**Background**

We assemble garden machines for a large power-tool manufacturer, which sells them under its own name and reopens prices every year. It wants a small camera-guided robotic lawn mower for owners of town gardens who will not lay a boundary wire. We need 30,000 a year.

**Goals**

- Cut all of a 500 m² lawn twice a week, running at most 12 hours a day.
- Cut 180 mm wide, at 20 to 60 mm height, set by hand without tools.
- Climb 22°.
- Notice an obstacle met head-on at 25 N or less.
- Stop by a palm press on top, at 20 N or less.
- Stop the blades within 2 s of a stop press or a lift.
- Let the owner change the battery with a screwdriver.

**Constraints**

- At most 650 mm long, 430 mm wide and 270 mm high, to stand under the dock's roof.
- At most 11 kg, carried by one person.
- 18 V, 135 W rated, IP45, EN 50636-2-107.
- The existing dock gives 28 W through two contacts, 112 mm apart. They grip upright fore-and-aft blades 2 mm thick, 160 mm above the ground, as the mower drives in nose first.
- The manufacturer supplies the vision kit: a stereo camera on an 88 × 22 mm board, with lenses 62 mm apart that look level, and a 40 × 40 × 30 mm computer.
- Works cost at most €190 without the dock, with 3 % less expected each year.
- Our shop moulds plastics and rubber, stamps, turns, mills, bends, welds and assembles. Regular suppliers cast, forge, extrude, sinter, print, cut sheet, wind springs and populate boards.

**Design reasoning**

## What 500 m² and 22° ask for

**Area.** At 30 rpm, wheels of 200 mm diameter give 0.31 m/s. Times 0.18 m, that sweeps about 200 m² an hour. Five 2.5 Ah cells hold 45 Wh, which last 20 minutes at full rated load, or 68 m². Charging at 28 W takes 1.6 h, say 2 h with the taper. Five cycles in 12 hours sweep 340 m², or 2,380 m² a week. Two cuts need 1,000 m², and the rest is for overlap and turns. A second row of cells would lengthen each run, but the area does not need it and it would add cost.

**Slope.** At the 11 kg limit, gravity takes 108 × sin 22° = 40 N and rolling in grass about 15 N (0.15 of the weight). Over two wheels of 0.1 m radius that is 2.8 Nm each.

**Current.** 135 W at 18 V is 7.5 A. The wheel motors take 1.8 A each, the blade motor 3.5 A and the electronics about 0.3 A: 7.4 A.

## Caster, cutter and axle in one line

| Choice | Taken | Rejected | Why it loses |
|---|---|---|---|
| Running gear | two driven rear wheels, one caster | four driven wheels | two more gearmotors, the dearest bought parts |
| | | two casters | a second stem, pair of bushes, wheel and lift sensor |
| Cutting height | lift the cutter alone | lift the chassis on its wheels | three wheels, two with motors and leads, would need guides for 40 mm of travel |
| Lift | cam under a geared dial | screw | 40 mm at 8 mm pitch is five turns, which one scale cannot show |
| Stop, lift and bump sensing | magnets and Hall switches through the wall | switches outside | every wire would need its own seal against jets |

The length follows from this line. The swivelling caster wheel sweeps a radius of 71 mm and passes the blade guard with nearly 8 mm to spare. The guard, 110 mm in radius, ends 4 mm ahead of the sump, which holds drive motors and battery. The nose ends 431.5 mm ahead of the axle and the tail 136.7 mm behind it.

One caster leaves a three-cornered stance. With two thirds of the weight on the drive wheels and the caster swivelled to the side, the nearest tipping line lies 94 mm from the mass. Even with the mass 150 mm up, the mower tips only at 32°.

## A cutter that rises 40 mm and stays dry

The blade motor stands in a cup that slides in a guide tube. Two pins in the cup rest on a cam with two helical ramps, so the cutter can float up over a bump. The cam rises 0.278 mm a degree: 144° for the whole travel. An 18:36 gear pair spreads this over 288° of dial, with nine marks 36° apart, 5 mm each.

The cutter's 9 N puts 0.14 Nm on the cam and 0.07 Nm on the dial. The ramps are too steep to hold by friction, so a sprung ball holds the dial: 10 N on 45° notches at 26.5 mm radius gives 0.26 Nm.

The cup has 0.3 mm of play on each side, because nylon swells outdoors. Over the 48 mm between its two guiding levels that allows 0.7° of tilt each way, or 1.1 mm at the blade tips. An EPDM bellows closes the gap between cup and tub.

Three blades swing freely on a disc at 2,800 rpm, with tips at 26 m/s. The guard's rim stands 17 mm outside them and reaches 4.5 mm lower.

## Torque at each axis

| Axis | Needs | Gets |
|---|---|---|
| Drive wheel | 2.8 Nm | 4.5 Nm rated, 9 Nm peak, 150:1 planetary gearmotor |
| Disc | grass load, to be tested | 0.16 Nm rated, 0.28 Nm peak |
| Dial | 0.07 Nm plus the detent | a hand on a 70 mm knob |

A 6901 bearing in each drive flange supports the wheel shaft outside the gearbox. The peak torque would press about 115 MPa on the shaft's flats, far too much for a plastic rim, so a sintered steel hub sits between them. The caster's 8 mm stainless rod sees about 70 MPa if the whole 93 N stands on it.

## Walls, lifts and palms

- **Bumper:** two springs hold it out with 15 N. It trips after 2.1 mm of its 4 mm, at 19 N. V-shaped windows on the rear posts turn a push on a flank into backward travel.
- **Lift:** when the nose rises, the caster rod drops 8 mm and takes its magnet away from two switches.
- **Tilt:** an acceleration sensor on the main board, not in the model yet, is to stop the blades at 30°, which leaves 8° above the steepest slope for bumps.
- **Stop paddle:** it covers the width between the flanks and trips at 5.5° of 10°. The mower runs only while both switches see its magnet, so a lost magnet stops it.

## Keeping water from 18 V

Tub and lid close on a 3 mm silicone cord in a groove 2.3 mm deep, a squeeze of 23 %. Display and keys have a sealed room of their own. The battery stands in a bay behind a hatch with a foam ring.

Leads run in forks along the tub's floor. The blade motor's lead has a loop for its 40 mm of travel. The lid's five leads have loops that let it be held 170 mm up for plugging.

## Thirty thousand a year: materials and moulds

Nearly everything is moulded, stamped or headed. The price aim rules out paint, so the colour is in the plastic.

| Pieces | Material | Process and what it asks |
|---|---|---|
| Tub, lid | PP-GF30 | moulded; 3.5 mm hull walls, slides for the motor tubes |
| Body, covers, flanks, arches, bumper, knob, stop paddle | ASA | moulded; drafted, with screws from hidden sides |
| Drive flanges, motor cup, bridge, disc, hatch, fin holders | PA6-GF30 | moulded; holders moulded round the contacts |
| Guide, cam, pinion, caster bushes | acetal | moulded; runs dry |
| Height gear | PA6 | moulded; runs against the acetal pinion |
| Rims and treads | PP-GF30, TPE | tread moulded over the rim |
| Wheel covers, caster halves | PP | moulded; halves welded |
| Guard, handle liner | PP-GF30 | moulded |
| Camera bezel; keypad | PC; TPU | moulded |
| Pack case and cover | PC-ABS V0 | moulded |
| Bellows | EPDM | pressed, stripped off its core |
| Wheel hubs | stainless powder | sintered; straight sides |
| Blade hub | A380 | die-cast, three holes tapped |
| Blades; contact fins; cell links | 420 steel; brass; plated DC01 | blanked from strip |
| Blade screws, rain electrodes | stainless 304 | cold-headed |
| Caster stem; spacer | stainless 304; aluminium tube | bent rod; sawn |
| Panes, gaskets, barrier | PC sheet, foam | die-cut |
| Springs; circuit boards | stainless 304; FR4 | wound; populated by a supplier |

Bought: gearmotors, blade motor, bearings, seals, cells, magnets, screws and vent. The vision kit is supplied.

## Building it and opening it

1. Gearmotors slide into the tub from outside. The cutter module, caster and boards follow.
2. Covers, camera, paddle and dial go onto the lid.
3. The lid's leads are plugged, then it comes down with the dial at 20 mm. The cam is parked at 20 mm too, so the gears mesh in time. Fourteen screws enter from below.
4. Bumper, guard, disc, wheels and battery go on last.

The owner reaches the battery from below through four screws.

## Check against the brief

| Target | Verdict |
|---|---|
| All of 500 m² twice a week | area met by calculation: 2,380 m² swept a week at full load; overlap and turns to be tested; missed along walls, where a strip stays uncut |
| 180 mm; 20 to 60 mm by hand | met: the blade tips sweep 180 mm, and the dial's nine marks run from 20 to 60 mm |
| 22° | torque met; wet grip to be tested, as it needs a coefficient of about 0.6; if the wheels slip, the treads need other lugs or the axle more weight |
| Bump at 25 N | met head-on: 19 N before friction; flanks to be tested |
| Stop at 20 N | met from mid-depth to the rear edge: 15 N or less; missed within 15 mm of the hinge and ahead of it |
| Blades still in 2 s | to be tested after a stop press or a raised nose; missed when the tail is lifted |
| Battery by screwdriver | met: four cross-head screws free the hatch, and the pack pulls off its socket |
| 650 × 430 × 270 mm | met: 568 × 384 × 240 mm |
| 11 kg | met: 9.5 kg, estimated |
| 18 V, 135 W | met: 7.4 A, 133 W |
| IP45, EN 50636-2-107 | to be tested; for the standard, only once lift sensing covers the tail as well |
| Dock contacts, vision kit | met: fins 2 mm thick, 112 mm apart and bare at 160 mm height; level lenses 62 mm apart, and room for the 40 × 40 × 30 mm computer |
| €190 | not costed, nor is the 3 % less each year: both to be worked out before release; served by one caster, one row of cells, unpainted skins and plated steel links |

A trade-off I accept:

- Plugging five leads under a raised lid costs assembly time.

What I do not accept, and what must change before release (the model still lacks these changes):

- Lifting by the tail handle leaves the caster loaded, so the lift sensor does not stop the blades there. The tilt sensor would, but as it must ignore a 22° slope, the drive wheels are by then 160 mm above level ground. The mower needs lift sensing at these wheels too. How they can drop when unloaded, with their motors fixed in the tub, has to be worked out.
- The stop paddle is too stiff near its hinge and dead ahead of it. Its mounting must change so that 20 N or less at any point stops the mower.
- There is no holding brake: shorted motor windings slow the mower on a slope, but it can creep. How far it moves on 22°, also with the power off, is to be tested. Unless gear friction alone holds the 2 Nm at each drive wheel, the gearmotors need a brake that closes without power.

Question to the buyer:

- The central disc leaves about 100 mm uncut along a wall. Moving it sideways would narrow the strip on one side only, and the guard would still leave some: may the owner trim it by hand?

design.py (build123d, millimetres) builds the pieces and their assembly, and ends with product, the parts list, where each made piece names the folder of its shop programs. Its other words: bodies: what moves as one, the first standing still; joins: how the copies of a body hold; joints: a tree, each at 0 in the pose drawn; stops: copies that meet at the end of a range; couples: gears, screws, belts and cables; followers: pushed along until they touch; rolls: how it runs on the floor; springs: their two ends; cables: drawn only; order: each copy with the way it comes from, and how far; show: about six seconds of the product at work; along: threaded on before the wire is fixed; yearly: how many are made in a year; spec: the ratings, loads, sizes and flows of such a product; drives: what moves each axis. Part 1 of 4:

FILE: design.py
"""Camera-guided robotic lawn mower: two drive wheels, a caster, a three-blade disc of 180 mm, 20 to 60 mm cutting height."""
import functools
import math
from itertools import accumulate

from build123d import *


# ---------------------------------------------------------------- patterns of points
def polar(r, angle, centre=(0, 0)):
    return (centre[0] + r * math.cos(math.radians(angle)), centre[1] + r * math.sin(math.radians(angle)))


def both(points):
    """Points on the left, and their twins on the right."""
    return [(side * p[0], *p[1:]) for p in points for side in (1, -1)]


def whole(half):
    """The outline of which this is the left half."""
    return [*half, *((-p[0], *p[1:]) for p in half[::-1] if p[0])]


def oblong(w, h, at=(0, 0)):
    return [(at[0] + i * w / 2, at[1] + j * h / 2) for i, j in ((1, -1), (1, 1), (-1, 1), (-1, -1))]


def moved(points, by):
    return [(p[0] + by[0], p[1] + by[1]) for p in points]


# ---------------------------------------------------------------- sizes
# Walls and screws
THIN, SKIN, WALL, HULL, DRAFT, PIN_DRAFT = 2.5, 3.0, 3.0, 3.5, 1.5, 0.6
SHUT_DRAFT = 3.0  # of the edges along which the halves of a mould shut on each other
ROOT = 1.2  # bosses and ribs rise to this depth under the outside of a cover
COVE, THIN_COVE, ROOT_COVE, GROOVE_COVE = 1.5, 1.2, 1.0, 0.5  # radii of inside corners: of walls, of thin walls, at the roots of ribs, in grooves and tight places
VESTIGE = 0.6  # room for what is left of a gate
BOSS, PILOT, CLEAR = 8.6, 3.3, 4.6  # for 4.2 thread-forming screws
SMALL_BOSS, SMALL_PILOT, SMALL_CLEAR = 6.0, 2.3, 3.3  # for 2.9 thread-forming screws

# The skin: each row is a station of the left half, each of its points lies on one crease
FLANK_ROWS = [  # inner edge, top crease, shoulder, valley, shelf, outer crease, lower edge
    [(92, -338, 162), (96, -342, 158), (99, -343, 154), (101.5, -342.5, 151), (104, -341, 149), (107, -338, 147), (110, -335, 145)],
    [(90.5, -327, 171), (99, -326, 169), (105, -328, 163), (108, -328, 159), (111, -327, 157), (115, -323, 154), (120, -324, 144.5)],
    [(88.5, -309, 181), (98, -306, 179), (112, -304, 162.5), (116, -304, 157.5), (121, -303, 155.5), (130, -301, 151.5), (135, -308, 143)],
    [(87, -281, 193), (97, -279, 190), (118, -276, 164), (121.5, -276, 158.5), (128, -276, 156), (148, -274, 148), (154, -279, 141.5)],
    [(86, -251, 202), (96, -250, 198), (120, -248, 170), (123, -248, 159), (135, -247, 155), (153.5, -246, 147.5), (158.5, -249, 141)],
    [(85, -215, 208.5), (94.5, -215, 204), (118, -215, 182), (122, -215, 159), (139, -215, 154), (153, -215, 148), (157.5, -215, 141)],
    [(83, -165, 213.5), (92, -165, 211), (113.5, -165, 191), (119.5, -165, 159), (138.5, -165, 153.5), (150, -165, 148.5), (154, -165, 141)],
    [(79.5, -105, 219), (88.5, -105, 217.5), (108.5, -105, 198), (115.5, -105, 159), (136, -105, 153), (146, -105, 149), (149, -105, 141)],
    [(76.5, -45, 224), (85, -45, 223), (103, -45, 206), (109, -45, 165), (128, -45, 158), (137, -45, 153), (140, -45, 145)],
    [(73.5, 8, 226), (82, 8, 226.5), (98, 8, 214), (102, 8, 180), (113, 8, 172), (119, 8, 166), (122, 8, 158)],
    [(70, 47, 226), (78.5, 50, 227), (94, 54, 218), (96, 55, 192), (102, 57, 184), (107, 58, 178), (110, 59, 170)],
    [(59, 69, 225.5), (64, 76, 227), (76, 89, 219), (78, 91, 194), (82, 95, 186), (86, 99, 180), (88, 101, 172)],
    [(35, 82, 225.5), (37, 91, 227), (42, 106, 219), (43, 109, 194), (45, 115, 186), (46, 120, 180), (47, 123, 172)],
    [(0, 87, 225.5), (0, 96, 227), (0, 112, 219), (0, 115, 194), (0, 121, 186), (0, 126, 180), (0, 129, 172)]]
FLANK_LIP = [4.5, 5, 5, 5, 5, 5, 5, 5, 6, 12, 20, 20, 20, 20]  # how far the inner edge is turned down
ARCH_ROWS = [  # inner edge, crest, outer edge
    [(111, -120, 149), (122, -120, 152), (148.5, -102, 142)],
    [(108, -107, 161), (119, -108, 167), (148.5, -95, 154)],
    [(103, -82, 181), (114, -84, 189), (148.5, -76, 177)],
    [(99.5, -52, 196), (110, -53, 204.5), (148.5, -47, 197)],
    [(96, -20, 206), (107, -20, 215), (148.5, -16, 210)],
    [(93.5, 14, 211.5), (105, 14, 221), (148.5, 16, 218)],
    [(91.5, 46, 213.5), (103, 46, 223), (148.5, 48, 221)]]
ARCH_TAIL, ARCH_TAIL_R = [(70, 47.5), (106, 47.5), (146, 19), (158, -30)], 20
BODY_ROWS = [  # top of the band, edge of the deck, inner edge
    [(182, -92, 116), (151, -92, 139), (104, -92, 166)], [(182, -132.5, 116), (154.4, -132.5, 139), (104, -132.5, 166)],
    [(181.4, -138.4, 116.6), (154.8, -138.4, 139), (104, -138.4, 166)], [(179.5, -144, 118.3), (155.2, -144, 139), (104, -144, 166)],
    [(169, -167.5, 128), (157.1, -167.5, 139), (104, -167.5, 166)], [(167.6, -172.1, 129.5), (157.5, -172.1, 139), (104, -172.1, 166)],
    [(167.5, -177, 130), (157.9, -177, 139), (104, -177, 166)],
    [(172.5, -228, 130), (162, -225, 139), (104, -215, 166)], [(175, -275, 130), (163, -266, 139), (103, -246, 167)],
    [(170.5, -307, 130), (157, -294, 140), (98, -270, 169)], [(155.5, -338, 130), (140, -324, 141.5), (88, -293, 174)],
    [(133, -369.5, 130), (117, -357, 143), (76, -312, 181)], [(110.5, -395, 130), (96, -382, 143), (63, -317, 180)],
    [(85, -412, 130), (73, -395, 143), (47, -318, 178)], [(44.5, -422.5, 130), (38, -404.5, 143), (25, -318, 177.5)],
    [(0, -426, 130), (0, -407, 143), (0, -318, 177.5)]]
SKIRT_EDGE = [(-450, 102), (-205, 102), (-140, 55), (-97, 55), (-105, 84), (-108.5, 119), (-103, 138), (-102, 190)]
RECESS_Z = 138
RECESS_FLOOR = [(149, -80), (155, -165), (158.5, -215), (159.5, -250), (155, -281), (136, -311), (112, -337), (101, -346), (92.5, -342), (90.2, -334), (90, -325)]
RECESS_FLARE = [(175, -80), (181, -165), (186, -215), (192, -258), (192, -306), (166, -358), (126, -412), (100, -420), (86.5, -380), (85.2, -352), (85, -325)]
DECK_PANEL, PANEL_DEEP = [(81, -300), (81, -372), (66, -391), (30, -399)], 0.9
BUMPER_ROWS = [  # lower edge, top of the band, top of the ribbed slope
    [(168, -160, 56), (167.8, -161.5, 63), (163, -163.5, 69)],
    [(172, -206, 56), (171, -206, 94), (166, -206, 100)],
    [(175, -230, 56), (174, -230, 94), (169, -230, 100)],
    [(176.5, -243, 56), (175.8, -243, 84), (164, -242, 100)],
    [(179, -276, 56), (178.3, -276, 84), (165, -275, 100)],
    [(174.5, -309, 56), (173.8, -309, 84), (161, -305, 100)],
    [(160, -342, 56), (159.4, -341.6, 84), (148, -335, 100)],
    [(138, -374, 56), (137.4, -373.6, 84), (127, -365.5, 100)],
    [(114, -400.5, 56), (113.5, -400, 84), (105.5, -390, 100)],
    [(87, -417.5, 56), (86.7, -416.8, 84), (82, -405, 100)],
    [(45, -428, 56), (45, -427.3, 84), (43, -414.5, 100)],
    [(0, -431.5, 56), (0, -430.8, 84), (0, -418, 100)]]
BUMPER_RIBS, BUMPER_PAD = 113, [(-423.6, 91.5), (-423.4, 96), (-420.2, 99.9), (-417.5, 99)]
COVER_ROWS = [  # lower edge, top of the side, crease, crown
    [(73.3, -12, 217), (73, -12, 225), (66.5, -12, 230.5), (0, -12, 236.5)],
    [(77.5, -90, 211), (77.2, -90, 219.5), (66.5, -90, 229.5), (0, -90, 234.5)],
    [(82.6, -187, 200), (82.2, -187, 211.5), (66.5, -187, 227), (0, -187, 232)],
    [(85.3, -280, 180), (84.6, -280, 202), (66.5, -280, 224.5), (0, -280, 229)],
    [(85.6, -330, 174.5), (84.9, -330, 195.5), (66.5, -330, 223), (0, -330, 227.5)],
    [(85.6, -372, 173), (85, -372, 190), (66.5, -372, 221.5), (0, -372, 226)]]
HOOD_EDGE = [(-332, 171), (-346, 193), (-365.5, 221), (-367, 228)]
TAIL_ROWS = [  # shoulder, inner edge
    [(141, -104, 146), (80, -104, 150)], [(141, -55, 168), (80, -55, 173)], [(141, 0, 182), (80, 0, 186)], [(140, 55, 185), (78, 25, 189)],
    [(132, 98, 179), (70, 34, 190)], [(105, 120, 170), (55, 37, 191)], [(55, 127, 165), (30, 38, 191)], [(0, 129, 165), (0, 38, 191)]]
TAIL_BAR, BAR_TOP, BAR_SLOPE, BAR_PANEL = [(180, 107), (180, 123), (110, 136)], 129, [(100, 106), (130, 133)], oblong(30, 9, (157, 114))
TAIL_EDGE = [(-99, 190), (-98, 128), (96, 128), (104, 67), (150, 67)]

# Tub and lid
TUB_PLAN, TUB_R, TUB_DRAFT = [(26, -368), (120, -277), (120, 68), (96, 92)], 14, 1.0
SUMP, SUMP_FRONT, FLOOR, RIM, ROOF = 64, -45, 112, 132, 206  # undersides of sump and floor, tops of tub and lid
DECK, BRIM, CEILING = FLOOR + HULL, RIM + WALL, ROOF - HULL
LIP, CORD, GROOVE, GROOVE_DEEP, EAR = 5.6, 3.0, (-0.5, 3.3), 2.3, 3.5
DOME_PLAN = [(76, -316), (76, -135), (93, -115), (93, 46)]
SIDE, RIB_END, FRONT_RIB = 131, 117, -238  # the screws along both sides; where the cross ribs meet the side walls; the foremost cross rib
LID_SCREWS = both([(20, -379), (76, -335), (SIDE, -268), (SIDE, -185), (SIDE, -55), (SIDE, 55), (45, 103)])
FLANK_SCREWS = both([(106, -306), (SIDE, -228), (SIDE, -140)])
TAIL_SCREWS = both([(SIDE, -82), (SIDE, -30), (75, 103)])
HANDLE_SCREWS, LINER_SCREWS = both([(83, -25), (82, 25)]), [(0, 97), *both([(45.5, 88.5)])]
COVER_SCREWS = both([(57, -28), (52, -115), (52, -265)])
ARCH_SEATS = [(121, 0, 187), (121, -58, 172)]
LINER_TOP, LINER_SEAT = ROOF + WALL, ROOF + 6.5
LINER_OUTER = [(89, -34), (89, 5), (90.5, 35), (91, 60), (76, 89), (42, 107), (0, 113)]
LINER_INNER = [(76, -34), (73.5, 8), (70, 47), (59, 69), (35, 82), (0, 87)]
GROMMETS, GROMMET_HOLE, LEAD, VENT = [(20, -108, ROOF), *both([(37, -332, RIM + HULL)])], 17, 3.5, (-40, -140)
LANES, FORK_Y, FORK_Z = (64, 88), (-205, -150), DECK + 7  # forks on the floor hold the leads

# Drive wheels; a wheel's z points outward from its inner face
AXLE, WHEEL_X, WHEEL_W, WHEEL_FACE, TREAD_R, RIM_R, LUGS, SPOKES, SPOKE_ANGLE = 100, 145, 42, 44, 90, 85, 24, 5, 88
LUG_BEVEL = 2.5
RELIEF, HOOK_R = 2.8, 79.8
RIM_TOP = WHEEL_FACE - RELIEF
WEB, HUB_AF, SLEEVE, SHAFT, SHAFT_END, SHAFT_AF = 15, 22, 15, 12, 10, 8.5  # the hub bears on the step from 12 to 10
SHAFT_PLAY, RIM_PLAY = 0.03, 0.2  # the shaft is 12 f7, a slip fit in its 6901 bearing; the hub's sleeve stands proud of the rim's web
HUB_TOP = WEB + WALL + RIM_PLAY  # the nut clamps washer, hub and shaft, steel on steel
RIM_OUTSIDE = [(RIM_R - 0.4, 0), (RIM_R, WEB), (RIM_R + 1.5, WEB), (RIM_R + 1.5, WEB + WALL), (RIM_R, WEB + WALL), (RIM_R - 0.4, RIM_TOP)]
MOUNT_X, MOUNT_HOLES, MOUNT_PLATE, GEARBOX_D, GEARBOX_PCD, GEARBOX_PILOT = 131, oblong(62, 38), 4, 42, 35, 25

# Height dial and cutter; the cutter's z = 0 is the plane of the blades
DIAL, KNOB_D, KNOB_FOOT, KNOB_TOP, MARKS, MARK_STEP = (0, -186), 70, 219, 227.5, 9, 36
SCOOP_R, SCOOP = 30, 2  # the hollows for the fingers beside the knob's bar
LOWEST, CUT_HEIGHT, HEIGHT_STEP = 20, 35, 5
SET_MARK = (CUT_HEIGHT - LOWEST) // HEIGHT_STEP
DIAL_RANGE = [-SET_MARK * MARK_STEP, (MARKS - 1 - SET_MARK) * MARK_STEP]
MODULE, PINION_TEETH, GEAR_TEETH, BACKLASH, JOURNAL, JOURNAL_AF = 1, 18, 36, 0.15, 11, 9
CUTTER = (0, DIAL[1] + MODULE * (PINION_TEETH + GEAR_TEETH) / 2)
CAM_RISE = HEIGHT_STEP / MARK_STEP * GEAR_TEETH / PINION_TEETH  # mm a degree
BRIDGE, GUIDE_FOOT, GEAR_Z, COLLAR = 187, DECK + 1.2, (190.1, 197), (198.2, 215)
GUIDE_SCREWS, BRIDGE_SCREWS = ([polar(r, 45 + 90 * k) for k in range(4)] for r in (61.5, 39.5))
GUIDE_SKIRT, GUIDE_PADS, PAD_W, GUIDE_R = 95, 143, 9.6, 32.4  # the guide is narrowest at its foot and at four pads higher up
LANDS, LAND_FOOT, LAND_PLAY = oblong(55, 55), 33, 0.3  # the cup's four straight lands run in both, with room for the nylon to swell
PEG_D, BRIDGE_PEGS = 5, both([(16.5, DIAL[1] - CUTTER[1])])
PARK_R, PARK_D, PARK_AT = 13, 4, 108  # the cam's peg, whose slot in the bridge ends at the lowest cut
DETENT_R, DETENT_TRACK, DETENT_DEEP, DETENT_HALF, DETENT_BALL, STOP_R = 26.5, 220, 2, 45, 5, 30.4
DETENT_Z = DETENT_TRACK + DETENT_DEEP - DETENT_BALL / 2 / math.sin(math.radians(DETENT_HALF))
CUP_FOOT, CUP_TOP, CUP_R, CUP_TOP_R, PIN_Z, PIN_D, PIN_R = 19, 125.5, 31, 32, 120, 4, 19.8
MOTOR_FACE, MOTOR_TOP = CUP_FOOT + WALL, CUP_FOOT + WALL + 48
MOTOR_HOLES, GUARD_SCREWS = [polar(15, 90 * k) for k in range(4)], [polar(24.6, 45 + 90 * k) for k in range(4)]
CUFF, CUFF_R, FOLDS, FOLD_R, FOLD_WALL, BELLOWS_FLANGE, CUTTER_HOLE = (22, 30), 32.9, 5, (37, 48), 0.9, 54.5, 100  # the bellows
FLANGE_Z, BEAD_R, BEAD, BEAD_GROOVE = DECK - 0.15, 52.3, (2.2, 3.1), 3.6  # a bead on its flange lies in a groove of the guide, and seals on the tub
GUIDE_RIM, GUIDE_RIM_TOP, GUSSETS, GUSSET_TOP = 2.2, GUIDE_FOOT + 9, range(15, 360, 30), GUIDE_FOOT + 32  # a rim and gussets hold the bead down between the screws
GUARD_R, GUARD_RIM, DISC_R, PIVOT_R, DISC_Z, HUB_Z, HUB_R = 110, -4.5, 75, 64, 1, 4, 20.5
BLADE_SEAL = (8, 16, 4)
BLADE, BLADE_EYE, BLADE_HOLE, BLADE_BEVEL = (35, 18, 0.6), 9.4, 6.25, 20
BLADE_SCREW, BLADE_CROSS = [(0, -6.3), (1.7, -6.3), (2, -6), (2, -1), (3, -1), (3, 0), (4.5, 0), (4.5, 1), (3.4, 2.2), (0, 2.2)], (4.4, 1.1, 1.6)
PIVOT_ANGLES = [30, 150, 270]
DISC_SCREWS = [polar(14.5, a + 60) for a in PIVOT_ANGLES]

# Caster
CASTER, CASTER_R, CASTER_W, ROD, ARM_X = (0, -348), 45, 56, 8, -38.5
TRAIL, ROD_BEND, ARM_Z, STEM_TOP, DROP, ROD_END, CASTER_SEAT = 25, 12, 96.5, 145, 8, 27, 9
BUSH_TOP, TOP_BUSH, CROSS_PIN, SPACER_TUBE, AXLE_THREAD = 115.5, 132, 2.5, (12, 1.5), 13
BUSH_SCREWS = both([(19, CASTER[1])])
STEM_PIN_Z, AXLE_PIN_X = BUSH_TOP + DROP + CROSS_PIN / 2, -CASTER_SEAT - 7 - CROSS_PIN / 2  # the lift magnet lies on the upper pin with its south pole up

# Bumper
SHELF, SHELF_TOP, BUMP, SWAY, GUIDE_D, BUMPER_WASHER = 95.5, 98.5, 4, 2.5, 7.6, (4.3, 20, 1.25)  # it stands 4.8 ahead of the body, and meets its stops first
SLOT_PLAY = (0.4, 2)  # it slides and swings on its left front post; the right one's slot is relieved for the mouldings' scatter
BUMPER_GUIDES, MAGNET_PAIRS, BUMPER_MAGNET = both([(106, -274), (72, -370)]), both([(88, -266.5)]), (6, 3)
BUMPER_MAGNETS = [(x, y + k * BUMPER_MAGNET[0] / 2) for x, y in MAGNET_PAIRS for k in (1, -1)]  # south pole up behind, north pole up in front
BUMPER_SPRINGS, BUMPER_SPRING = both([(70, -294)]), dict(wire=0.8, outer=9, active_coils=7, free_length=28, fitted_length=20)  # together 15 N at rest, 19 N when it trips

# Top: keypad, rain sensor, stop paddle
KEYPAD, KEYPAD_Y, KEYPAD_Z, KEYS = (85, 57), -58.5, 228.5, [(x, -46) for x in (-28.5, -9.5, 9.5, 28.5)]
DISPLAY_Y, LENS = -71, [(29.5, -13.5), (39, 0), (29.5, 13.5)]
DISPLAY_BAY, BAY_CORNER, TONGUE, CHANNEL = oblong(135, 107, (0, -70.5)), 8, 2, (GROOVE[1] - GROOVE[0], 1.8, 4.5)  # the sealed room under the keypad
RAIN, RAIN_PITCH, RAIN_Z = (-57, -69), 8.5, 227.5
ELECTRODE = [(0, -11), (1.05, -11), (1.25, -10.6), (1.25, 0), (2.2, 0), (2.2, 1.2), (1.7, 2), (0, 2.3)]
ELECTRODES = [(RAIN[0], RAIN[1] + k * RAIN_PITCH / 2) for k in (-1, 1)]
PADDLE_RINGS = [(217, [(41, -11.2), (47, -11.2), (71.5, -11.2), (69.5, 6), (61, 23), (42, 37), (0, 44)]),
                (225, [(41, -11), (47, -11), (71.2, -11), (69.2, 6), (60.7, 22.8), (41.8, 36.8), (0, 43.7)]),
                (232.5, [(41, -10.8), (47, -10.8), (66.5, -10.8), (65.5, 5), (57.5, 21), (39.5, 34), (0, 41)]),
                (241, [(40, -5), (47, -10), (63.5, -10), (62.5, 3), (54, 18), (37, 30), (0, 36)])]
HEIGHT, PADDLE_CROWN = 240, 560
HINGE, HINGE_X, PRESS = (-4, 212), 50, 10
STOP_MAGNET, STOP_Y, STOP_Z, STOP_POST, STOP_SLOT = (10, 4), 23.5, 204, (6.4, 13.4), 9.4  # the magnet's south pole faces the switches
STOP_TIP = STOP_Z - STOP_MAGNET[0] / 2
STOP_FLOOR = HINGE[1] + (STOP_TIP - HINGE[1]) * math.cos(math.radians(PRESS)) - (STOP_Y + STOP_POST[1] / 2 - HINGE[0]) * math.sin(math.radians(PRESS))
STOP_SPRINGS, STOP_SPRING = both([(30, 20)]), dict(wire=0.7, outer=8, active_coils=7, free_length=26, fitted_length=20)
DETENT_SPRING = dict(wire=0.6, outer=5, active_coils=7, free_length=16, fitted_length=round(DETENT_Z - 0.33 * DETENT_BALL - ROOF, 2))

# Camera, whose z points forward from the lid's front, and charging fins
CAMERA_Y, CAMERA_Z, WINDOW, PANE, LENS_X = -315, 201, (112, 34), 1.5, 31
BEZEL_NOSE, BEZEL_LEAN, BEZEL_RIM, BEZEL_PLATE = 33, 24, 0.8, [(0, -28.2), (81.5, -26), (81.5, -9.3), (64.3, 17.4), (0, 20)]
BEZEL_CORNER, BEZEL_SUNK = [(95, -7.5), (61, -7.5), (52, 7), (40, 14), (40, 32), (95, 32)], 0.9
BEZEL_SCREWS, BEZEL_SEAT, CAMERA_BOARD, CAMERA_SCREWS = [(0, -22), *both([(65.5, 6)])], 16, 13.6, both([(12, 0)])
CAMERA_GAP, CAMERA_FOAM = 1.3, 2  # closed-cell foam seals the gap between lid and bezel
FIN_X, FIN_Y, FIN_T, HOLDER, HOLDER_Z = 56, -377, 2, (10.6, 42), 137
FIN = [(-18, 139), (-18, 152.5), (0, 168.7), (10.5, 169.3), (14, 165), (14, 139), (-5, 139), (-5, 125), (-15, 125), (-15, 139)]
FIN_HOLES = [(-10, 130), (-4, 144), (8, 149)]
HOLDER_SCREWS = both([(10.5, 9)])

# Battery; the pack's x runs along the row of cells, its y along each cell
BAY_Y, BAY, BAY_TOP, HATCH_TOP = 56, (129, 40.5), 149.5, SUMP - 2.1
HATCH_SCREWS = oblong(150, 30, (0, BAY_Y))
PACK, PACK_Z, PACK_WALL, CELLS, CELL_PITCH, CELL_D, CELL_L, CELL_SHOULDER = (124, 76), (-12.2, 8, 23.5), 2, 5, 19.5, 18.4, 65, 63.8
CELL_X = [((CELLS - 1) / 2 - k) * CELL_PITCH for k in range(CELLS)]
LINK_X = [x - CELL_PITCH / 2 for x in CELL_X[:-1]]
PACK_SCREWS, PACK_FOOT, STRAP_T = oblong(107, 60), BAY_TOP - 0.5 - PACK[1], 0.2
PACK_PLAN, PACK_PLAY, PACK_PAD = (PACK[0], PACK_Z[2] - PACK_Z[0]), 0.2, (50, 20, 3)  # as it stands in the bay; its play between the ribs; the foam that holds it still
BARRIER, BARRIER_T, CELL_RING, TAIL_TOP = (97, 62), 0.5, (8, 18, 0.25), 11.5  # insulation over the cells and round their plus caps; ends of the solder tails
PLUG, PLUG_NOSE, PLUG_PINS, SOCKET, SOCKET_SCREWS, SOCKET_EAR = (14, 7), 7, (-4.5, -1, 4), (18, 11), both([(14, 0)]), 9
PLUG_IN_PACK, PACK_Y = PACK_Z[1] - PLUG[1] / 2, BAY_Y + (PACK_Z[0] + PACK_Z[2]) / 2
SOCKET_AT = (0, PACK_Y - PLUG_IN_PACK)

# Boards: size, screw holes
PCB, BOARD_Z, DISPLAY_Z, PACK_BOARD_Z = 1.6, DECK + 7, 217.9, CELL_D / 2 + BARRIER_T + 3
BOARDS = {"main": ((160, 72), [(x, y) for x in (-75, 0, 75) for y in (-31, 19)]), "vision": ((84, 76), oblong(74, 66)), "display": ((84, 64), oblong(75, 52)),
          "hall": ((32, 22), both([(11.5, -5)])), "pack": ((114, 40), both([(PACK_SCREWS[0][0], 0)]))}
SOCKETS = {"main": {"battery": (-16, 29), "left wheel": (54, 28.5), "right wheel": (-54, 28.5), "blade": (22, -28.5), "fins": (73.5, -6), "stop": (-74, -6),
                    "vision": (-38, -31), "display": (-17, -31), "left bumper": (62, -31), "lift": (47, -31), "right bumper": (-60, -31)},
           "vision": {"lead": (0, 32), "camera": (0, -32)}, "display": {"lead": (GROMMETS[0][0], -26), "rain": (-35, -10)}, "hall": {"lead": (0, 5)},
           "pack": {"cell plus": (-39, 14), "cell minus": (40, 14), "plug plus": (-7, 15), "plug minus": (6, 15), "plug thermistor": (0, 15),
                    **{f"tap {k}": (x, -16.5) for k, x in enumerate(LINK_X, 1)}}}
MAIN_AT, VISION_AT, VISION_MODULE, HALL_CHIP = (0, -68), (0, -262), 40, -8.5
# The Hall switches answer to one pole: on from 12.5 mT, off below 3.6 mT; the mower runs only while all are on. At rest each sees 19 to 20 mT.
# They are off after 2.1 mm of the bumper's 4, after 5.5 degrees of the paddle's 10
BUMPER_HALLS, BUMPER_HALL_Z = [(x, y + 2.5 - HALL_CHIP) for x, y in MAGNET_PAIRS], DECK + 2
LIFT_HALL, LIFT_HALL_Z = (0, CASTER[1] + 16.5 - HALL_CHIP), 127.5
ROOF_HALL_AT, ROOF_BOARD_Z = (-9.8 + HALL_CHIP, STOP_Y), CEILING - 2.2
TUB_BOARD_SCREWS = [(*p, z) for name, at, z in (("main", MAIN_AT, BOARD_Z), ("vision", VISION_AT, BOARD_Z), ("hall", LIFT_HALL, LIFT_HALL_Z), *(("hall", at, BUMPER_HALL_Z) for at in BUMPER_HALLS))
                    for p in moved(BOARDS[name][1], at)]
ROOF_BOARD_SCREWS = moved([(-y, x) for x, y in BOARDS["hall"][1]], ROOF_HALL_AT)
DISPLAY_SCREWS = moved(BOARDS["display"][1], (0, KEYPAD_Y))


# ---------------------------------------------------------------- shapes that many pieces use
def grown(points, by):
    """A polygon with each side moved out."""
    p = [Vector(*q[:2]) for q in points]
    way = math.copysign(1, sum(a.cross(b).Z for a, b in zip(p, p[1:] + p[:1])))
    out = [(b - a).normalized().cross(Vector(0, 0, way)) for a, b in zip(p, p[1:] + p[:1])]
    return [tuple(q + (m + n) * (by / (1 + m.dot(n))))[:2] for q, m, n in zip(p, out[-1:] + out, out)]


def ring(points, z, r=0.0, grow=0.0):
    """A polygon at height z with corners of radius r, moved out by grow."""
    p = [Vector(*q, z) for q in grown(points, grow)]
    if not r:
        return Wire.make_polygon(p)
    way, arcs = sum(a.cross(b).Z for a, b in zip(p, p[1:] + p[:1])), []
    for a, b, c in zip(p[-1:] + p, p, p[1:] + p[:1]):
        u, v = (a - b).normalized(), (c - b).normalized()
        radius, half = max(r + math.copysign(1, way * v.cross(u).Z) * grow, 0.3), math.radians(u.get_angle(v)) / 2
        arcs.append((b + u * (radius / math.tan(half)), b + (u + v).normalized() * (radius / math.sin(half) - radius), b + v * (radius / math.tan(half))))
    return Wire([e for arc, after in zip(arcs, arcs[1:] + arcs[:1]) for e in (Edge.make_three_point_arc(*arc), Edge.make_line(arc[2], after[0]))])


def drafted(points, z0, z1, r=0.0, grow=0.0, draft=DRAFT):
    """A prism that has this outline at z0 and narrows toward z1."""
    if not draft:
        return Solid.extrude(Face(ring(points, z0, r, grow)), (0, 0, z1 - z0))
    return Solid.make_loft([ring(points, z0, r, grow), ring(points, z1, r, grow - abs(z1 - z0) * math.tan(math.radians(draft)))], ruled=True)


def cone(at, z0, z1, d, draft=PIN_DRAFT):
    """A core pin of diameter d at z0, which narrows toward z1."""
    plane, high = Plane((*at[:2], z0), x_dir=(1, 0, 0), z_dir=(0, 0, z1 - z0)), abs(z1 - z0)
    return Solid.make_cone(d / 2, d / 2 - high * math.tan(math.radians(draft)), high, plane) if draft else Solid.make_cylinder(d / 2, high, plane)


def post(at, tip, root, d):
    """A boss of diameter d at its tip, which widens toward its root."""
    return cone(at, tip, root, d, -PIN_DRAFT)


def bore(at, z0, z1, d):
    return cone(at, z0, z1, d, 0)


def rib(a, b, root, tip, thick=1.8):
    """A drafted rib from a to b."""
    side = (Vector(*b[:2]) - Vector(*a[:2])).normalized().cross(Vector(0, 0, thick / 2))
    return drafted([tuple(Vector(*p[:2]) + side * k)[:2] for p, k in ((a, 1), (b, 1), (b, -1), (a, -1))], root, tip, draft=PIN_DRAFT)


def tab(at, to, z0, z1, d, draft=DRAFT):
    """A round-ended lug from one point to another."""
    a, b = Vector(*at[:2]), Vector(*to[:2])
    u = (b - a).normalized() * (d / 2)
    v = u.cross(Vector(0, 0, 1))
    return drafted([tuple(p)[:2] for p in (a - u + v, b + u + v, b + u - v, a - u - v)], z0, z1, d / 2 - 0.3, draft=draft)


def tub_ear(at, z0, z1, d):
    """A lug that reaches from a screw to the nearest place on the tub's rim."""
    rim = ring(whole(TUB_PLAN), 0, TUB_R, d / 2 - 2)
    return tab(at, tuple(rim.closest_points(Vertex(*at, 0))[0]), z0, z1, d)


def flats(z0, z1, d, af, draft=0.0):
    """A round with two flats."""
    return cone((0, 0), z0, z1, d, draft) & drafted(oblong(af, 2 * d), z0, z1, draft=draft)


def bearing_seat(z0, z1, d, grip):
    """A drafted bore, open at z1, with eight crush ribs that grip a ring of diameter d as far as grip."""
    lead_in = [(d / 2 - 0.045, z0 - 1), (d / 2 + 1, z0 - 1), (d / 2 + 1, grip + 0.4), (d / 2 + 0.3, grip + 0.4), (d / 2 - 0.045, grip - 0.6)]
    return post((0, 0), z0, z1, d + 0.4) - [across(lead_in, -0.8, 0.8).rotate(Axis.Z, 45 * k) for k in range(8)]


def corners(part, where=lambda middle: True, underside=False):
    """The sharp inside corners of a part: all, or those whose middle lies in some place, or those that open downward."""
    sides = {}
    for face in part.faces():
        for edge in face.edges():
            sides.setdefault(edge, []).append(face)

    def hollow(edge, faces):
        one, other = (face.normal_at(edge @ 0.5) for face in faces)
        return one.cross(other).dot(edge % 0.5) < -0.5 and (not underside or one.Z + other.Z < -0.1)
    return [edge for edge, faces in sides.items() if len(faces) == 2 and edge.length > 0.001 and where(edge @ 0.5) and hollow(edge, faces)]


def between(r0, r1):
    """The place between two radii about the z axis."""
    return lambda p: r0 < math.hypot(p.X, p.Y) < r1


def teeth(count, z, turn=0.0):
    """The outline of an involute gear of 20 degrees, with a tooth at the angle turn."""
    pitch = MODULE * count / 2
    base, root, tip = pitch * math.cos(math.radians(20)), pitch - 1.25 * MODULE, pitch + MODULE
    roll = lambda r: math.degrees(math.tan(a := math.acos(min(base / r, 1))) - a)
    half = lambda r: math.degrees((math.pi * MODULE - BACKLASH) / (4 * pitch)) + roll(pitch) - roll(r)
    radii, edges = [base + (tip - base) * k / 4 for k in range(5)], []
    for k in range(count):
        at = lambda r, side, step=0: (*polar(r, turn + 360 * (k + step) / count + side * half(r)), z)
        edges += [Edge.make_line(at(root, -1), at(base, -1)), Edge.make_spline([at(r, -1) for r in radii]), Edge.make_line(at(tip, -1), at(tip, 1)),
                  Edge.make_spline([at(r, 1) for r in radii[::-1]]), Edge.make_line(at(base, 1), at(root, 1)), Edge.make_line(at(root, 1), at(root, -1, 1))]
    return Face(Wire(edges))


def smooth(points, z):
    """An outline that runs through these points in a curve, and is closed by a straight line."""
    points = [(*p, z) for p in points]
    return Wire([Edge.make_spline(points), Edge.make_line(points[-1], points[0])])


def across(profile, x0=-250, x1=250):
    """A side profile (y, z), carried through from x0 to x1."""
    return Solid.extrude(Face(Wire.make_polygon([(x0, *p) for p in profile])), (x1 - x0, 0, 0))


def turned(profile, at=(0, 0)):
    """A profile (r, z), turned about an upright axis."""
    return Solid.revolve(Face(Wire.make_polygon([(at[0] + r, at[1], z) for r, z in profile])), 360, Axis((*at, 0), (0, 0, 1)))


# ---------------------------------------------------------------- the skin
def net(rows, mirrored=False):
    """The creases of a surface, from its stations."""
    return [[Vector(p) for p in (whole(rail) if mirrored else rail)] for rail in zip(*rows)]


def inset(rails, depth):
    """The creases of the surface that lies so deep under this one."""
    last, out = len(rails[0]) - 1, []
    up = math.copysign(1, sum((a[k + 1] - a[k]).cross(b[k] - a[k]).Z for a, b in zip(rails, rails[1:]) for k in range(last)))
    for i, rail in enumerate(rails):
        out.append([])
        for k, p in enumerate(rail):
            along = sum(((rail[j + 1] - rail[j]).normalized() for j in (k - 1, k) if 0 <= j < last), Vector())
            n = [along.cross(rails[j + 1][k] - rails[j][k]).normalized() * up for j in (i - 1, i) if 0 <= j < len(rails) - 1]
            out[i].append(p - (n[0] + n[-1]) * (depth / (1 + n[0].dot(n[-1]))))
    return out


def widened(rails, by):
    """The same surface, run on past its four edges."""
    on = lambda p, q: p + (p - q).normalized() * by
    rails = [[on(r[0], r[1]), *r[1:-1], on(r[-1], r[-2])] for r in rails]
    return [list(map(on, rails[0], rails[1])), *rails[1:-1], list(map(on, rails[-1], rails[-2]))]


def strips(rails, soft):
    """The strips between the creases; a crease in soft is blended over so many mm to each side."""
    out, start = [], rails[0]
    for i, rail in enumerate(rails[1:], 1):
        if i not in soft:
            out, start = out + [[start, rail]], rail
            continue
        if soft[i] is None:  # a crown, from crease to crease
            a, b = start, rails[i + 1]
        else:
            back = [min(soft[i], 0.45 * (p - q).length, 0.45 * (p - r).length) for q, p, r in zip(*rails[i - 1:i + 2])]
            a, b = ([p + (q - p).normalized() * s for p, q, s in zip(rail, rails[j], back)] for j in (i - 1, i + 1))
        out, start = out + [[start, a], [a, [(p + q * 2 + r) / 4 for p, q, r in zip(a, rail, b)], b]], b
    return [s for s in out if s[0] is not s[-1]]


def slab(rails, under, soft=None, breaks=()):
    """The solid between a surface and a second one, or a level. At the stations in breaks the creases have corners."""
    top = strips(rails, soft or {})
    low = strips(under, soft or {}) if isinstance(under, list) else [[[Vector(p.X, p.Y, under) for p in r] for r in (s[0], s[-1])] for s in top]
    count = len(rails[0])
    knots = [0, *accumulate(sum((r[k + 1] - r[k]).length for r in rails) / len(rails) for k in range(count - 1))]
    stops, faces, ends = sorted({0, count - 1, *(k % count for k in breaks)}), [], []
    for a, b in zip(stops, stops[1:]):
        curve = lambda r: Edge.make_spline(r[a:b + 1], parameters=knots[a:b + 1])
        patch = lambda s: Face.make_surface_from_curves(*map(curve, s)) if len(s) == 2 else Shell.make_loft([Wire([curve(r)]) for r in s]).face()
        pairs = [(patch(s), patch(t)) for s, t in zip(top, low)]
        faces += [f for pair in pairs for f in pair] + [patch([top[k][k], low[k][k]]) for k in (0, -1)]
        ends += [(k, *both_sides) for k in (a, b) if k in (0, count - 1) for both_sides in zip(pairs, zip(top, low))]
    for k, pair, sides in ends:
        edges = [min(f.edges(), key=lambda e: (e @ 0.5 - (s[0][k] + s[-1][k]) / 2).length) for f, s in zip(pair, sides)]
        faces.append(Face.make_surface_from_curves(*(e if (e @ 0 - s[0][k]).length < 0.01 else e.reversed(reconstruct=True) for e, s in zip(edges, sides))))
    return Solid(Shell(faces)).fix()


def skirted(rails, z, draft=DRAFT):
    """With a drafted wall that hangs from the first crease down to z."""
    plan = [tuple(p) for p in rails[0]]
    lean = [Vector(*q) - Vector(*p[:2]) for p, q in zip(plan, grown(plan, 1))]
    lean[0], lean[-1] = Vector(1, 0), Vector(-1, 0)
    return [[Vector(p.X, p.Y, z) + n * ((p.Z - z) * math.tan(math.radians(draft))) for p, n in zip(rails[0], lean)], *rails]


def flank_net():
    rails = net(FLANK_ROWS, True)
    lip = [p + Vector(p.X - q.X, p.Y - q.Y).normalized() * (0.035 * d) - Vector(0, 0, d) for p, q, d in zip(rails[0], rails[1], FLANK_LIP + FLANK_LIP[-2::-1])]
    return [lip, *rails]


def cover_net():
    return net([whole(row) for row in COVER_ROWS])


SURFACES = {  # creases, blends, corners
    "flank": (flank_net(), {1: 1.5, 3: 5, 4: 6, 6: 2}, ()),
    "arch": (net(ARCH_ROWS), {1: 2}, ()),
    "body": (skirted(net(BODY_ROWS, True), 50), {}, (1, 3, 4, 6, -7, -5, -4, -2)),
    "bumper": (net(BUMPER_ROWS, True), {}, (1, 2, 3, -4, -3, -2)),
    "cover": (cover_net(), {3: None}, ()),
    "tail": (skirted(net(TAIL_ROWS, True), 60, 1), {1: 24}, ())}


@functools.cache
def shell(name, wall=SKIN):
    """One surface of the skin, as a wall."""
    rails, soft, breaks = SURFACES[name]
    return slab(rails, inset(rails, wall), soft, breaks)


@functools.cache
def beneath(name, depth, floor, wider=0.0):
    """All that lies under one surface of the skin, from so deep in it down to the floor."""
    rails, soft, breaks = SURFACES[name]
    rails = inset(rails, depth)
    return slab(widened(rails, wider) if wider else rails, floor, soft, breaks)


def level(name, at):
    """The height of one surface of the skin over a point."""
    return max(p.Z for p, _ in shell(name).find_intersection_points(Axis((*at[:2], 0), (0, 0, 1))))


def bosses(name, places, tip, d=BOSS):
    """Bosses that hang from one surface of the skin down to tip."""
    return [post(at, tip, HEIGHT, d) & beneath(name, ROOT, 40) for at in places]


def pilots(name, places, tip, d=PILOT):
    return [cone(at, tip, min(level(name, at) - SKIN - 0.5, tip + 11 * d), d) for at in places]


# ---------------------------------------------------------------- covers
def recess(grow=0.0, lower=0.0):
    """The hollows in the body in which the two flanks lie."""
    rings, knots = [], [0, *accumulate(map(math.dist, RECESS_FLOOR, RECESS_FLOOR[1:]))]
    for edge, z in ((RECESS_FLOOR, RECESS_Z), (RECESS_FLARE, RECESS_Z + 30), (grown([*RECESS_FLARE, (60, -80)], 1)[:-1], RECESS_Z + 50)):
        *edge, a, b = ((*p, z - lower) for p in grown([*edge, (edge[-1][0] - 1, -300), (edge[-1][0] - 1, -80)], grow))
        rings.append(Wire([Edge.make_spline(edge, parameters=knots), *Wire.make_polygon([edge[-1], a, b, edge[0]], close=False).edges()]))
    left = Solid.make_loft(rings, ruled=True)
    return [left, left.mirror(Plane.YZ)]


def deck_notch(grow=0.0):
    """The scoop in front of the lower camera screw."""
    return drafted(oblong(19, 48, (0, -334)), 164.5 - grow, 180, grow=grow / 2, draft=-38)


def deck_panel():
    """The shallow bed round the charging fins."""
    return drafted(whole(DECK_PANEL), 140, 186, 12, draft=-2) - beneath("body", PANEL_DEEP, 40)


FIN_PLACES = both([(FIN_X, FIN_Y)])
FIN_SCREWS = [p for at in FIN_PLACES for p in moved(HOLDER_SCREWS, at)]
BODY_OPENING = whole([(86, -326), (100, -292), (122, -272), (122, -60)])


def make_body():
    with BuildPart() as body:
        add(shell("body"))
        add([pan & beneath("body", ROOT, 40) for pan in (*recess(2.6, SKIN), deck_notch(SKIN))])
        add([*recess(), deck_notch()], mode=Mode.SUBTRACT)
        add(across([*SKIRT_EDGE, (-50, 190), (-50, 30), (-450, 30)]), mode=Mode.SUBTRACT)
        add(drafted(BODY_OPENING, 120, 200, draft=0), mode=Mode.SUBTRACT)
        fillet(corners(body.part, lambda p: FLOOR < p.Z < RIM, True), COVE)
        fillet(corners(body.part, lambda p: p.Z > RIM, True), ROOT_COVE)
        add(bosses("body", FIN_SCREWS, HOLDER_Z, SMALL_BOSS))
        add(deck_panel(), mode=Mode.SUBTRACT)
        add(pilots("body", FIN_SCREWS, HOLDER_Z, SMALL_PILOT), mode=Mode.SUBTRACT)
        add([drafted(oblong(*HOLDER, at), HOLDER_Z, 175, HOLDER[0] / 2 - 0.3, 0.2, 0) for at in FIN_PLACES], mode=Mode.SUBTRACT)
        add([bore(at, RIM, RECESS_Z + 1, CLEAR) for at in FLANK_SCREWS], mode=Mode.SUBTRACT)
        add([bore(at, RIM, RECESS_Z + 1, BOSS + 1.2) for at in LID_SCREWS if abs(at[0]) == SIDE], mode=Mode.SUBTRACT)  # the lid's bosses locate it
    return body.part


def make_flanks():
    """Both orange flanks and the carrying handle."""
    arch = beneath("arch", -0.4, 100, 3)
    with BuildPart() as flanks:
        add(shell("flank"))
        add([arch, arch.mirror(Plane.YZ)], mode=Mode.SUBTRACT)
        add(across([(5, LINER_TOP), (150, LINER_TOP), (150, 100), (5, 100)]), mode=Mode.SUBTRACT)
        for places, tip in ((FLANK_SCREWS, RECESS_Z), (HANDLE_SCREWS, LINER_TOP), (LINER_SCREWS, LINER_SEAT)):
            add(bosses("flank", places, tip))
            add(pilots("flank", places, tip), mode=Mode.SUBTRACT)
    return flanks.part


def make_handle_liner():
    outer, inner = ([(*p, ROOF) for p in whole(edge)] for edge in (LINER_OUTER, LINER_INNER))
    outline = Face(Wire([Edge.make_spline(outer), Edge.make_line(outer[-1], inner[-1]), Edge.make_spline(inner[::-1]), Edge.make_line(inner[0], outer[0])]))
    with BuildPart() as liner:
        extrude(outline, LINER_TOP - ROOF, dir=(0, 0, 1))
        add([post(at, LINER_SEAT, ROOF + 1, 12.4) for at in LINER_SCREWS])
        add([cone(at, ROOF, LINER_SEAT - 2.8, 8.8) for at in LINER_SCREWS], mode=Mode.SUBTRACT)  # the heads lie sunk above the fingers
        add([bore(at, ROOF, LINER_SEAT, CLEAR) for at in LINER_SCREWS + HANDLE_SCREWS], mode=Mode.SUBTRACT)
    return liner.part


def make_left_arch():
    with BuildPart() as arch:
        add(shell("arch", WALL))
        add(drafted([*ARCH_TAIL, (210, -30), (210, 90), (70, 90)], 190, 230, ARCH_TAIL_R, draft=0), mode=Mode.SUBTRACT)
        for *at, z in ARCH_SEATS:
            add(bosses("arch", [at], z))
            add(pilots("arch", [at], z), mode=Mode.SUBTRACT)
    return arch.part


def make_right_arch():
    with BuildPart() as arch:
        add(make_left_arch().mirror(Plane.YZ))
    return arch.part


def over_slope(depth):
    """The top of the tail bar falls toward the wheels."""
    (y0, z0), (y1, z1) = BAR_SLOPE
    lower = depth * math.dist(*BAR_SLOPE) / (y1 - y0)
    return across([(y0, z0 - lower), (y1, z1 - lower), (y1, 140), (y0, 140)])


def tail_bar(depth=0.0, foot=55.0):
    """The bar across the tail, whose ends guard the wheels."""
    plan = whole(TAIL_BAR)
    top = [(x - math.copysign(7, x), y + k) for (x, y), k in zip(plan, (2, -3, -3, -3, -3, 2))]
    return Solid.make_loft([ring(plan, foot, 5, 0.9 - depth), ring(plan, BAR_TOP - 8 - depth / 2, 5, -depth), ring(top, BAR_TOP - depth, 5, -depth)], ruled=True) - over_slope(depth)


TAIL_OPENING = whole([(95, -120), (95, 48)])


def make_rear_cover():
    seats = both(ARCH_SEATS)
    with BuildPart() as cover:
        add(shell("tail"))
        add(tail_bar() - beneath("tail", ROOT, 40))
        add(tail_bar(SKIN, 50), mode=Mode.SUBTRACT)
        add(across([*TAIL_EDGE, (150, 30), (-120, 30), (-120, 190)]), mode=Mode.SUBTRACT)
        fillet(corners(cover.part), ROOT_COVE)
        add([drafted([(side * x, y) for x, y in BAR_PANEL], 110, BAR_TOP, 2.5, draft=-2) & over_slope(PANEL_DEEP) for side in (1, -1)], mode=Mode.SUBTRACT)  # a sunk panel behind each wheel
        add(drafted(TAIL_OPENING, 140, 200, 6, draft=0), mode=Mode.SUBTRACT)
        add(Part([rib((x, 90), (x, 113), 160, 177.5, 2.0) for x in range(-84, 85, 12)]) - beneath("tail", ROOT, 40))
        add([rib((x, 105), (x, 136), BAR_TOP, 80, 2.4) & tail_bar(ROOT) for x in (-164, -148, 148, 164)])
        add([post(at, z, z - 20, 13.4) - beneath("tail", ROOT, 40) for *at, z in seats])
        add([s for *at, z in seats for s in (post(at, z - SKIN, z - 20, 8.6), bore(at, z - 3, z, CLEAR))], mode=Mode.SUBTRACT)
        add(bosses("tail", TAIL_SCREWS, BRIM))
        add(pilots("tail", TAIL_SCREWS, BRIM), mode=Mode.SUBTRACT)
    return cover.part


def keypad_well(grow=0.0):
    w, h = KEYPAD
    return Solid.make_loft([ring(oblong(w, h, (0, KEYPAD_Y)), KEYPAD_Z - grow, 7, 0.3 + grow / 2),
                            ring(oblong(w + 14, h + 19, (0, KEYPAD_Y + 5.5)), KEYPAD_Z + 7.5 - grow, 12, grow / 2)], ruled=True)


def rain_well(grow=0.0):
    return drafted(oblong(9.5, 17, RAIN), RAIN_Z - grow, 236, 4.4, grow, -8)


def knob_well(grow=0.0):
    r = KNOB_D / 2 + 0.8 + grow
    return turned([(0, 221), (r, 221), (r + 0.1, 225 - grow / 2), (r + 8, 234 - grow / 2), (0, 234 - grow / 2)], DIAL)


def display_wall(tip, root, thick):
    """A wall round the display's room, so thick at its tip."""
    outer, inner = (drafted(DISPLAY_BAY, tip, root, BAY_CORNER, side * thick / 2, -side * PIN_DRAFT) for side in (1, -1))
    return outer - inner

def make_top_cover():
    (side, front), (_, back) = DISPLAY_BAY[:2]
    with BuildPart() as cover:
        add(shell("cover"))
        add(across([*HOOD_EDGE, (-400, 228), (-400, 171)]), mode=Mode.SUBTRACT)
        fillet(corners(cover.part, lambda p: abs(p.X) > side), COVE)
        add(display_wall(ROOF + GROOVE_DEEP, HEIGHT, TONGUE) & beneath("cover", ROOT, 40))  # presses the display's seal
        fillet(corners(cover.part, lambda p: abs(p.X) < side and front < p.Y < back), ROOT_COVE)
        fillet(corners(cover.part, lambda p: p.Y < DIAL[1]), COVE)
        fillet(corners(cover.part, lambda p: abs(p.X) < 1), ROOT_COVE)
        add([pan & beneath("cover", ROOT, 40) for pan in (keypad_well(SKIN), rain_well(2.4), knob_well(2.6))])
        add([keypad_well(), rain_well(), knob_well()], mode=Mode.SUBTRACT)
        add(rib((RAIN[0] - 2, RAIN[1]), (RAIN[0] + 6, RAIN[1]), RAIN_Z - 0.5, RAIN_Z + 4, 1.6))  # keeps a last drop from bridging the electrodes
        add([post(at, RAIN_Z - 7, RAIN_Z - 1, 5.6) for at in ELECTRODES])
        add([bore(at, RAIN_Z - 7, RAIN_Z, 2.45) for at in ELECTRODES], mode=Mode.SUBTRACT)
        add([drafted(oblong(16, 14, at), KEYPAD_Z - 3, KEYPAD_Z, 3, draft=0) for at in KEYS], mode=Mode.SUBTRACT)  # the keys flex into these
        add(drafted(oblong(52, 20, (0, DISPLAY_Y)), KEYPAD_Z - 3, KEYPAD_Z, 1, draft=0), mode=Mode.SUBTRACT)
        ticks = [[polar(r, 180 + (k - SET_MARK) * MARK_STEP, DIAL) for r in (44.5, 50.5)] for k in range(MARKS)]  # of the height scale
        add([tab(*ends, min(level("cover", p) for p in ends) - 0.4, HEIGHT, 1.6, 0) for ends in ticks], mode=Mode.SUBTRACT)
        add(bosses("cover", COVER_SCREWS, ROOF))
        add(pilots("cover", COVER_SCREWS, ROOF), mode=Mode.SUBTRACT)
        add([post(at, DISPLAY_Z + PCB, KEYPAD_Z - 1, SMALL_BOSS) for at in DISPLAY_SCREWS])
        add([cone(at, DISPLAY_Z + PCB, KEYPAD_Z - 1.5, SMALL_PILOT) for at in DISPLAY_SCREWS], mode=Mode.SUBTRACT)
    return cover.part


def make_keypad():
    with BuildPart() as pad:
        with BuildSketch(Plane.XY.offset(KEYPAD_Z)):
            with Locations((0, KEYPAD_Y)):
                RectangleRounded(*KEYPAD, 7)
        extrude(amount=1)
        add(drafted(moved(whole(LENS), (0, DISPLAY_Y)), KEYPAD_Z, KEYPAD_Z + 1, 4, 0.1, 0), mode=Mode.SUBTRACT)
        add([drafted(oblong(13.5, 11, at), KEYPAD_Z + 1, KEYPAD_Z + 1.6, 3, draft=30) for at in KEYS])
        add([drafted(oblong(12, 9.5, at), KEYPAD_Z, KEYPAD_Z + 0.7, 2.4, draft=30) for at in KEYS], mode=Mode.SUBTRACT)
        add([post(at, DISPLAY_Z + PCB + 5.5, KEYPAD_Z + 1, 2.6) for at in KEYS])  # plungers onto the switches
    return pad.part


def make_display_lens():
    with BuildPart() as lens:
        extrude(Face(ring(whole(LENS), 0, 4)), 1)
    return lens.part


def make_rain_electrode():
    with BuildPart() as electrode:
        add(turned(ELECTRODE))
    return electrode.part


def paddle_body(depth=0.0):
    rings = []
    for z, half in PADDLE_RINGS:
        p = [(*q, z) for q in grown(whole(half), -depth)]
        rings.append(Wire([Edge.make_spline(p[2:-2]), *Wire.make_polygon(p[-3:] + p[:3], close=False).edges()]))
    crown = Solid.make_cylinder(PADDLE_CROWN - depth, 100, Plane((0, -30, HEIGHT - PADDLE_CROWN), x_dir=(1, 0, 0), z_dir=(0, 1, 0)))
    return Solid.make_loft(rings, ruled=True) & crown


def cross_bore(y, z, x0, x1, d):
    return Solid.make_cylinder(d / 2, abs(x1 - x0), Plane((x0, y, z), z_dir=(x1 - x0, 0, 0)))


def make_stop_paddle():
    seat = ROOF + STOP_SPRING["fitted_length"]
    ear = across([(-10, ROOF), (-8, ROOF), (-4, ROOF + 1.5), (1.5, ROOF + 3), (3, 236), (-10.4, 236), (-10.4, 217)])
    (wide, thick), face = STOP_MAGNET, -STOP_POST[0] / 2
    channel = drafted(oblong(2 * thick, wide, (face, STOP_Y)), STOP_TIP, HEIGHT, grow=0.11, draft=PIN_DRAFT)
    with BuildPart() as paddle:
        add(paddle_body())
        add(paddle_body(THIN), mode=Mode.SUBTRACT)
        fillet(corners(paddle.part, lambda p: p.Z > PADDLE_RINGS[2][0] + 2), THIN_COVE)
        add([rib((x, -12), (x, 4), 236, ROOF, 3.0) & ear for x in (HINGE_X, -HINGE_X)])  # its toe stops on the lid
        fillet(corners(paddle.part, lambda p: abs(abs(p.X) - HINGE_X) < 2 and p.Z > HINGE[1] + 5), ROOT_COVE)
        add(cross_bore(*HINGE, -60, 60, 3.2), mode=Mode.SUBTRACT)
        add(drafted(oblong(*STOP_POST, (0, STOP_Y)), STOP_TIP, 238.5, draft=-PIN_DRAFT) - channel)
        add(rib((face, STOP_Y), (face + thick + 1, STOP_Y), 238.5, STOP_TIP + wide, 2.0))  # the magnet is pushed up to it
        add([s for at in STOP_SPRINGS for s in (post(at, seat, 237.8, 8.4), post(at, seat - 4, seat, 6.2))])
        fillet([edge for edge in corners(paddle.part, lambda p: p.Z > seat + 1) if edge.is_closed], ROOT_COVE)
        add([cone(at, seat - 4, 236.5, 3.8) for at in STOP_SPRINGS], mode=Mode.SUBTRACT)
    return paddle.part


def knob_body(depth=0.0, foot=KNOB_FOOT):
    r, top = KNOB_D / 2 - depth, KNOB_TOP - depth
    disc = turned([(0, foot), (r, foot), (r - 0.2, top - 1.5), (r - 1.7, top), (SCOOP_R, top), (SCOOP_R - 5, top - SCOOP), (0, top - SCOOP)])
    bar = Solid.make_loft([ring(oblong(64, 25), top - SCOOP - 0.8, 5, -depth * 0.8), ring(oblong(56, 16), 234 - depth * 0.6, 5, -depth * 0.9),
                           ring(oblong(40, 12), HEIGHT - 0.5 - depth, 4, -depth * 0.8)], ruled=True)
    return disc + (bar & cone((0, 0), foot, HEIGHT, 2 * r - 3.6, 1))


def make_knob():
    notch = DETENT_DEEP * math.tan(math.radians(DETENT_HALF))
    vee = across([(-notch, DETENT_TRACK), (0, DETENT_TRACK + DETENT_DEEP), (notch, DETENT_TRACK), (0, DETENT_TRACK - 1)], DETENT_R - 3, DETENT_R + 3)
    with BuildPart() as knob:
        add(knob_body())
        add(knob_body(THIN, 218), mode=Mode.SUBTRACT)
        track = turned([(DETENT_R - 1.2, DETENT_TRACK), (DETENT_R + 1.2, DETENT_TRACK), (DETENT_R + 1.6, 238), (DETENT_R - 1.6, 238)])
        hub = cone((0, 0), COLLAR[1] + 0.2, 238, 14.4, -DRAFT) - flats(COLLAR[1], 239, JOURNAL + 0.1, JOURNAL_AF + 0.1, PIN_DRAFT)
        lug = rib((-DETENT_R - 0.5, 0), (-KNOB_D / 2 + 1.5, 0), 238, DETENT_TRACK, 2.1)  # meets the stop on the lid
        add([s & knob_body(THIN / 2, 200) for s in (track, hub, post((0, 0), 221, 238, 5), lug)])
        add(cone((0, 0), 221, 236.5, SMALL_PILOT), mode=Mode.SUBTRACT)
        add([vee.rotate(Axis.Z, 270 - (k - SET_MARK) * MARK_STEP) for k in range(MARKS)], mode=Mode.SUBTRACT)
        add(drafted(oblong(17, 1.8, (-24, 0)), 220, HEIGHT, draft=0) - knob_body(0.6, 200), mode=Mode.SUBTRACT)  # the pointer
    return knob.part


def window(z0, z1, grow=0.0, draft=1.0):
    return drafted(oblong(*WINDOW), z0, z1, WINDOW[1] / 2 - 0.2, grow, draft)


BEZEL_FRONT = Pos(0, 0, BEZEL_NOSE) * Rot(BEZEL_LEAN, 0, 0)


def behind(depth):
    """All that lies so deep behind the camera's leaning front."""
    return drafted(oblong(300, 300), -depth, -150, draft=0).moved(BEZEL_FRONT)


def make_camera_bezel():
    ahead, back = BEZEL_NOSE + 15, BEZEL_RIM + THIN
    with BuildPart() as bezel:
        add(drafted(whole(BEZEL_PLATE), 0, ahead, grow=3, draft=0) & (behind(BEZEL_RIM) - behind(back)))
        add(window(ahead, CAMERA_GAP, 0.5, PIN_DRAFT) & behind(back - 1))
        add(window(0, ahead, -2.1, PIN_DRAFT) & behind(PANE + THIN), mode=Mode.SUBTRACT)
        fillet(corners(bezel.part), ROOT_COVE)
        add(drafted(whole(BEZEL_PLATE), 0, ahead, draft=0), mode=Mode.INTERSECT)
        add(window(0, ahead, draft=0) & (behind(0) - behind(back - 1)))
        add([s & behind(back - 1) for s in (*(post(at, 0, ahead, 8.8) for at in BEZEL_SCREWS), drafted(oblong(7.8, 3.8, (0, -18.2)), ahead, CAMERA_GAP, draft=PIN_DRAFT))])
        add(window(0, ahead, -1.5, 0) - behind(PANE), mode=Mode.SUBTRACT)
        sunk = [drafted([(side * x, y) for x, y in BEZEL_CORNER], 0, ahead, 7, draft=0) for side in (1, -1)] + [tab(BEZEL_SCREWS[0], (0, 0), 0, ahead, 9.6, 0)]
        add([s - window(0, ahead, draft=0) - behind(BEZEL_RIM + BEZEL_SUNK) for s in sunk], mode=Mode.SUBTRACT)  # the face steps back round the three screws
        add([bore((x, 0), BEZEL_SEAT, ahead, 19.6) for x in (LENS_X, -LENS_X)], mode=Mode.SUBTRACT)
        add([s for at in BEZEL_SCREWS for s in (post(at, BEZEL_SEAT, ahead, 6.2), cone(at, 0, BEZEL_SEAT, 3.7))], mode=Mode.SUBTRACT)
        add([post(at, CAMERA_BOARD, ahead, SMALL_BOSS) & behind(back) for at in CAMERA_SCREWS])
        add([cone(at, CAMERA_BOARD, BEZEL_NOSE - 5, SMALL_PILOT) for at in CAMERA_SCREWS], mode=Mode.SUBTRACT)
    return bezel.part


def make_camera_pane():
    with BuildPart() as pane:
        with BuildSketch():
            SlotOverall(WINDOW[0] - 3.3, WINDOW[1] - 1.8)
        extrude(amount=PANE)
    return pane.part


def make_camera_gasket():
    with BuildPart() as gasket:
        add(window(0, CAMERA_FOAM, 0.2, 0))
        add(window(0, CAMERA_FOAM, -3.4, 0), mode=Mode.SUBTRACT)
    return gasket.part


def make_charging_fin():
    with BuildPart() as fin:
        with BuildSketch():
            add(Face(ring(FIN, 0, 1.2)))
            with Locations(*FIN_HOLES):  # one for the lead, two that key the holder
                Circle(1.1, mode=Mode.SUBTRACT)
        extrude(amount=FIN_T)
    return fin.part


FIN_IN_HOLDER = Location(Plane((-FIN_T / 2, 0, 0), x_dir=(0, 1, 0), z_dir=(1, 0, 0)))


def make_fin_holder():
    w, h = HOLDER
    fin = make_charging_fin().moved(FIN_IN_HOLDER)
    with BuildPart() as holder:
        add(drafted(oblong(w, h), HOLDER_Z, 170, w / 2 - 0.3, draft=PIN_DRAFT))
        add(across([(-h / 2 - 2, 142.4), (h / 2 + 2, 162.9), (h / 2 + 2, 175), (-h / 2 - 2, 175)]), mode=Mode.SUBTRACT)
        add([drafted(oblong(w + 1, h + 1), HOLDER_Z - THIN, HOLDER_Z, w / 2, draft=0), tab(*HOLDER_SCREWS, HOLDER_Z - THIN, HOLDER_Z, 8, 0)])
        add([bore(at, HOLDER_Z - THIN, HOLDER_Z, SMALL_CLEAR) for at in HOLDER_SCREWS], mode=Mode.SUBTRACT)
        add([fin, cone((0, 17.4), HOLDER_Z - THIN, 157, 4.2)], mode=Mode.SUBTRACT)
    return holder.part


SHELF_OPENING = whole([(0, -409), (34, -400), (58, -368), (58, -250), (200, -250), (200, -140)])
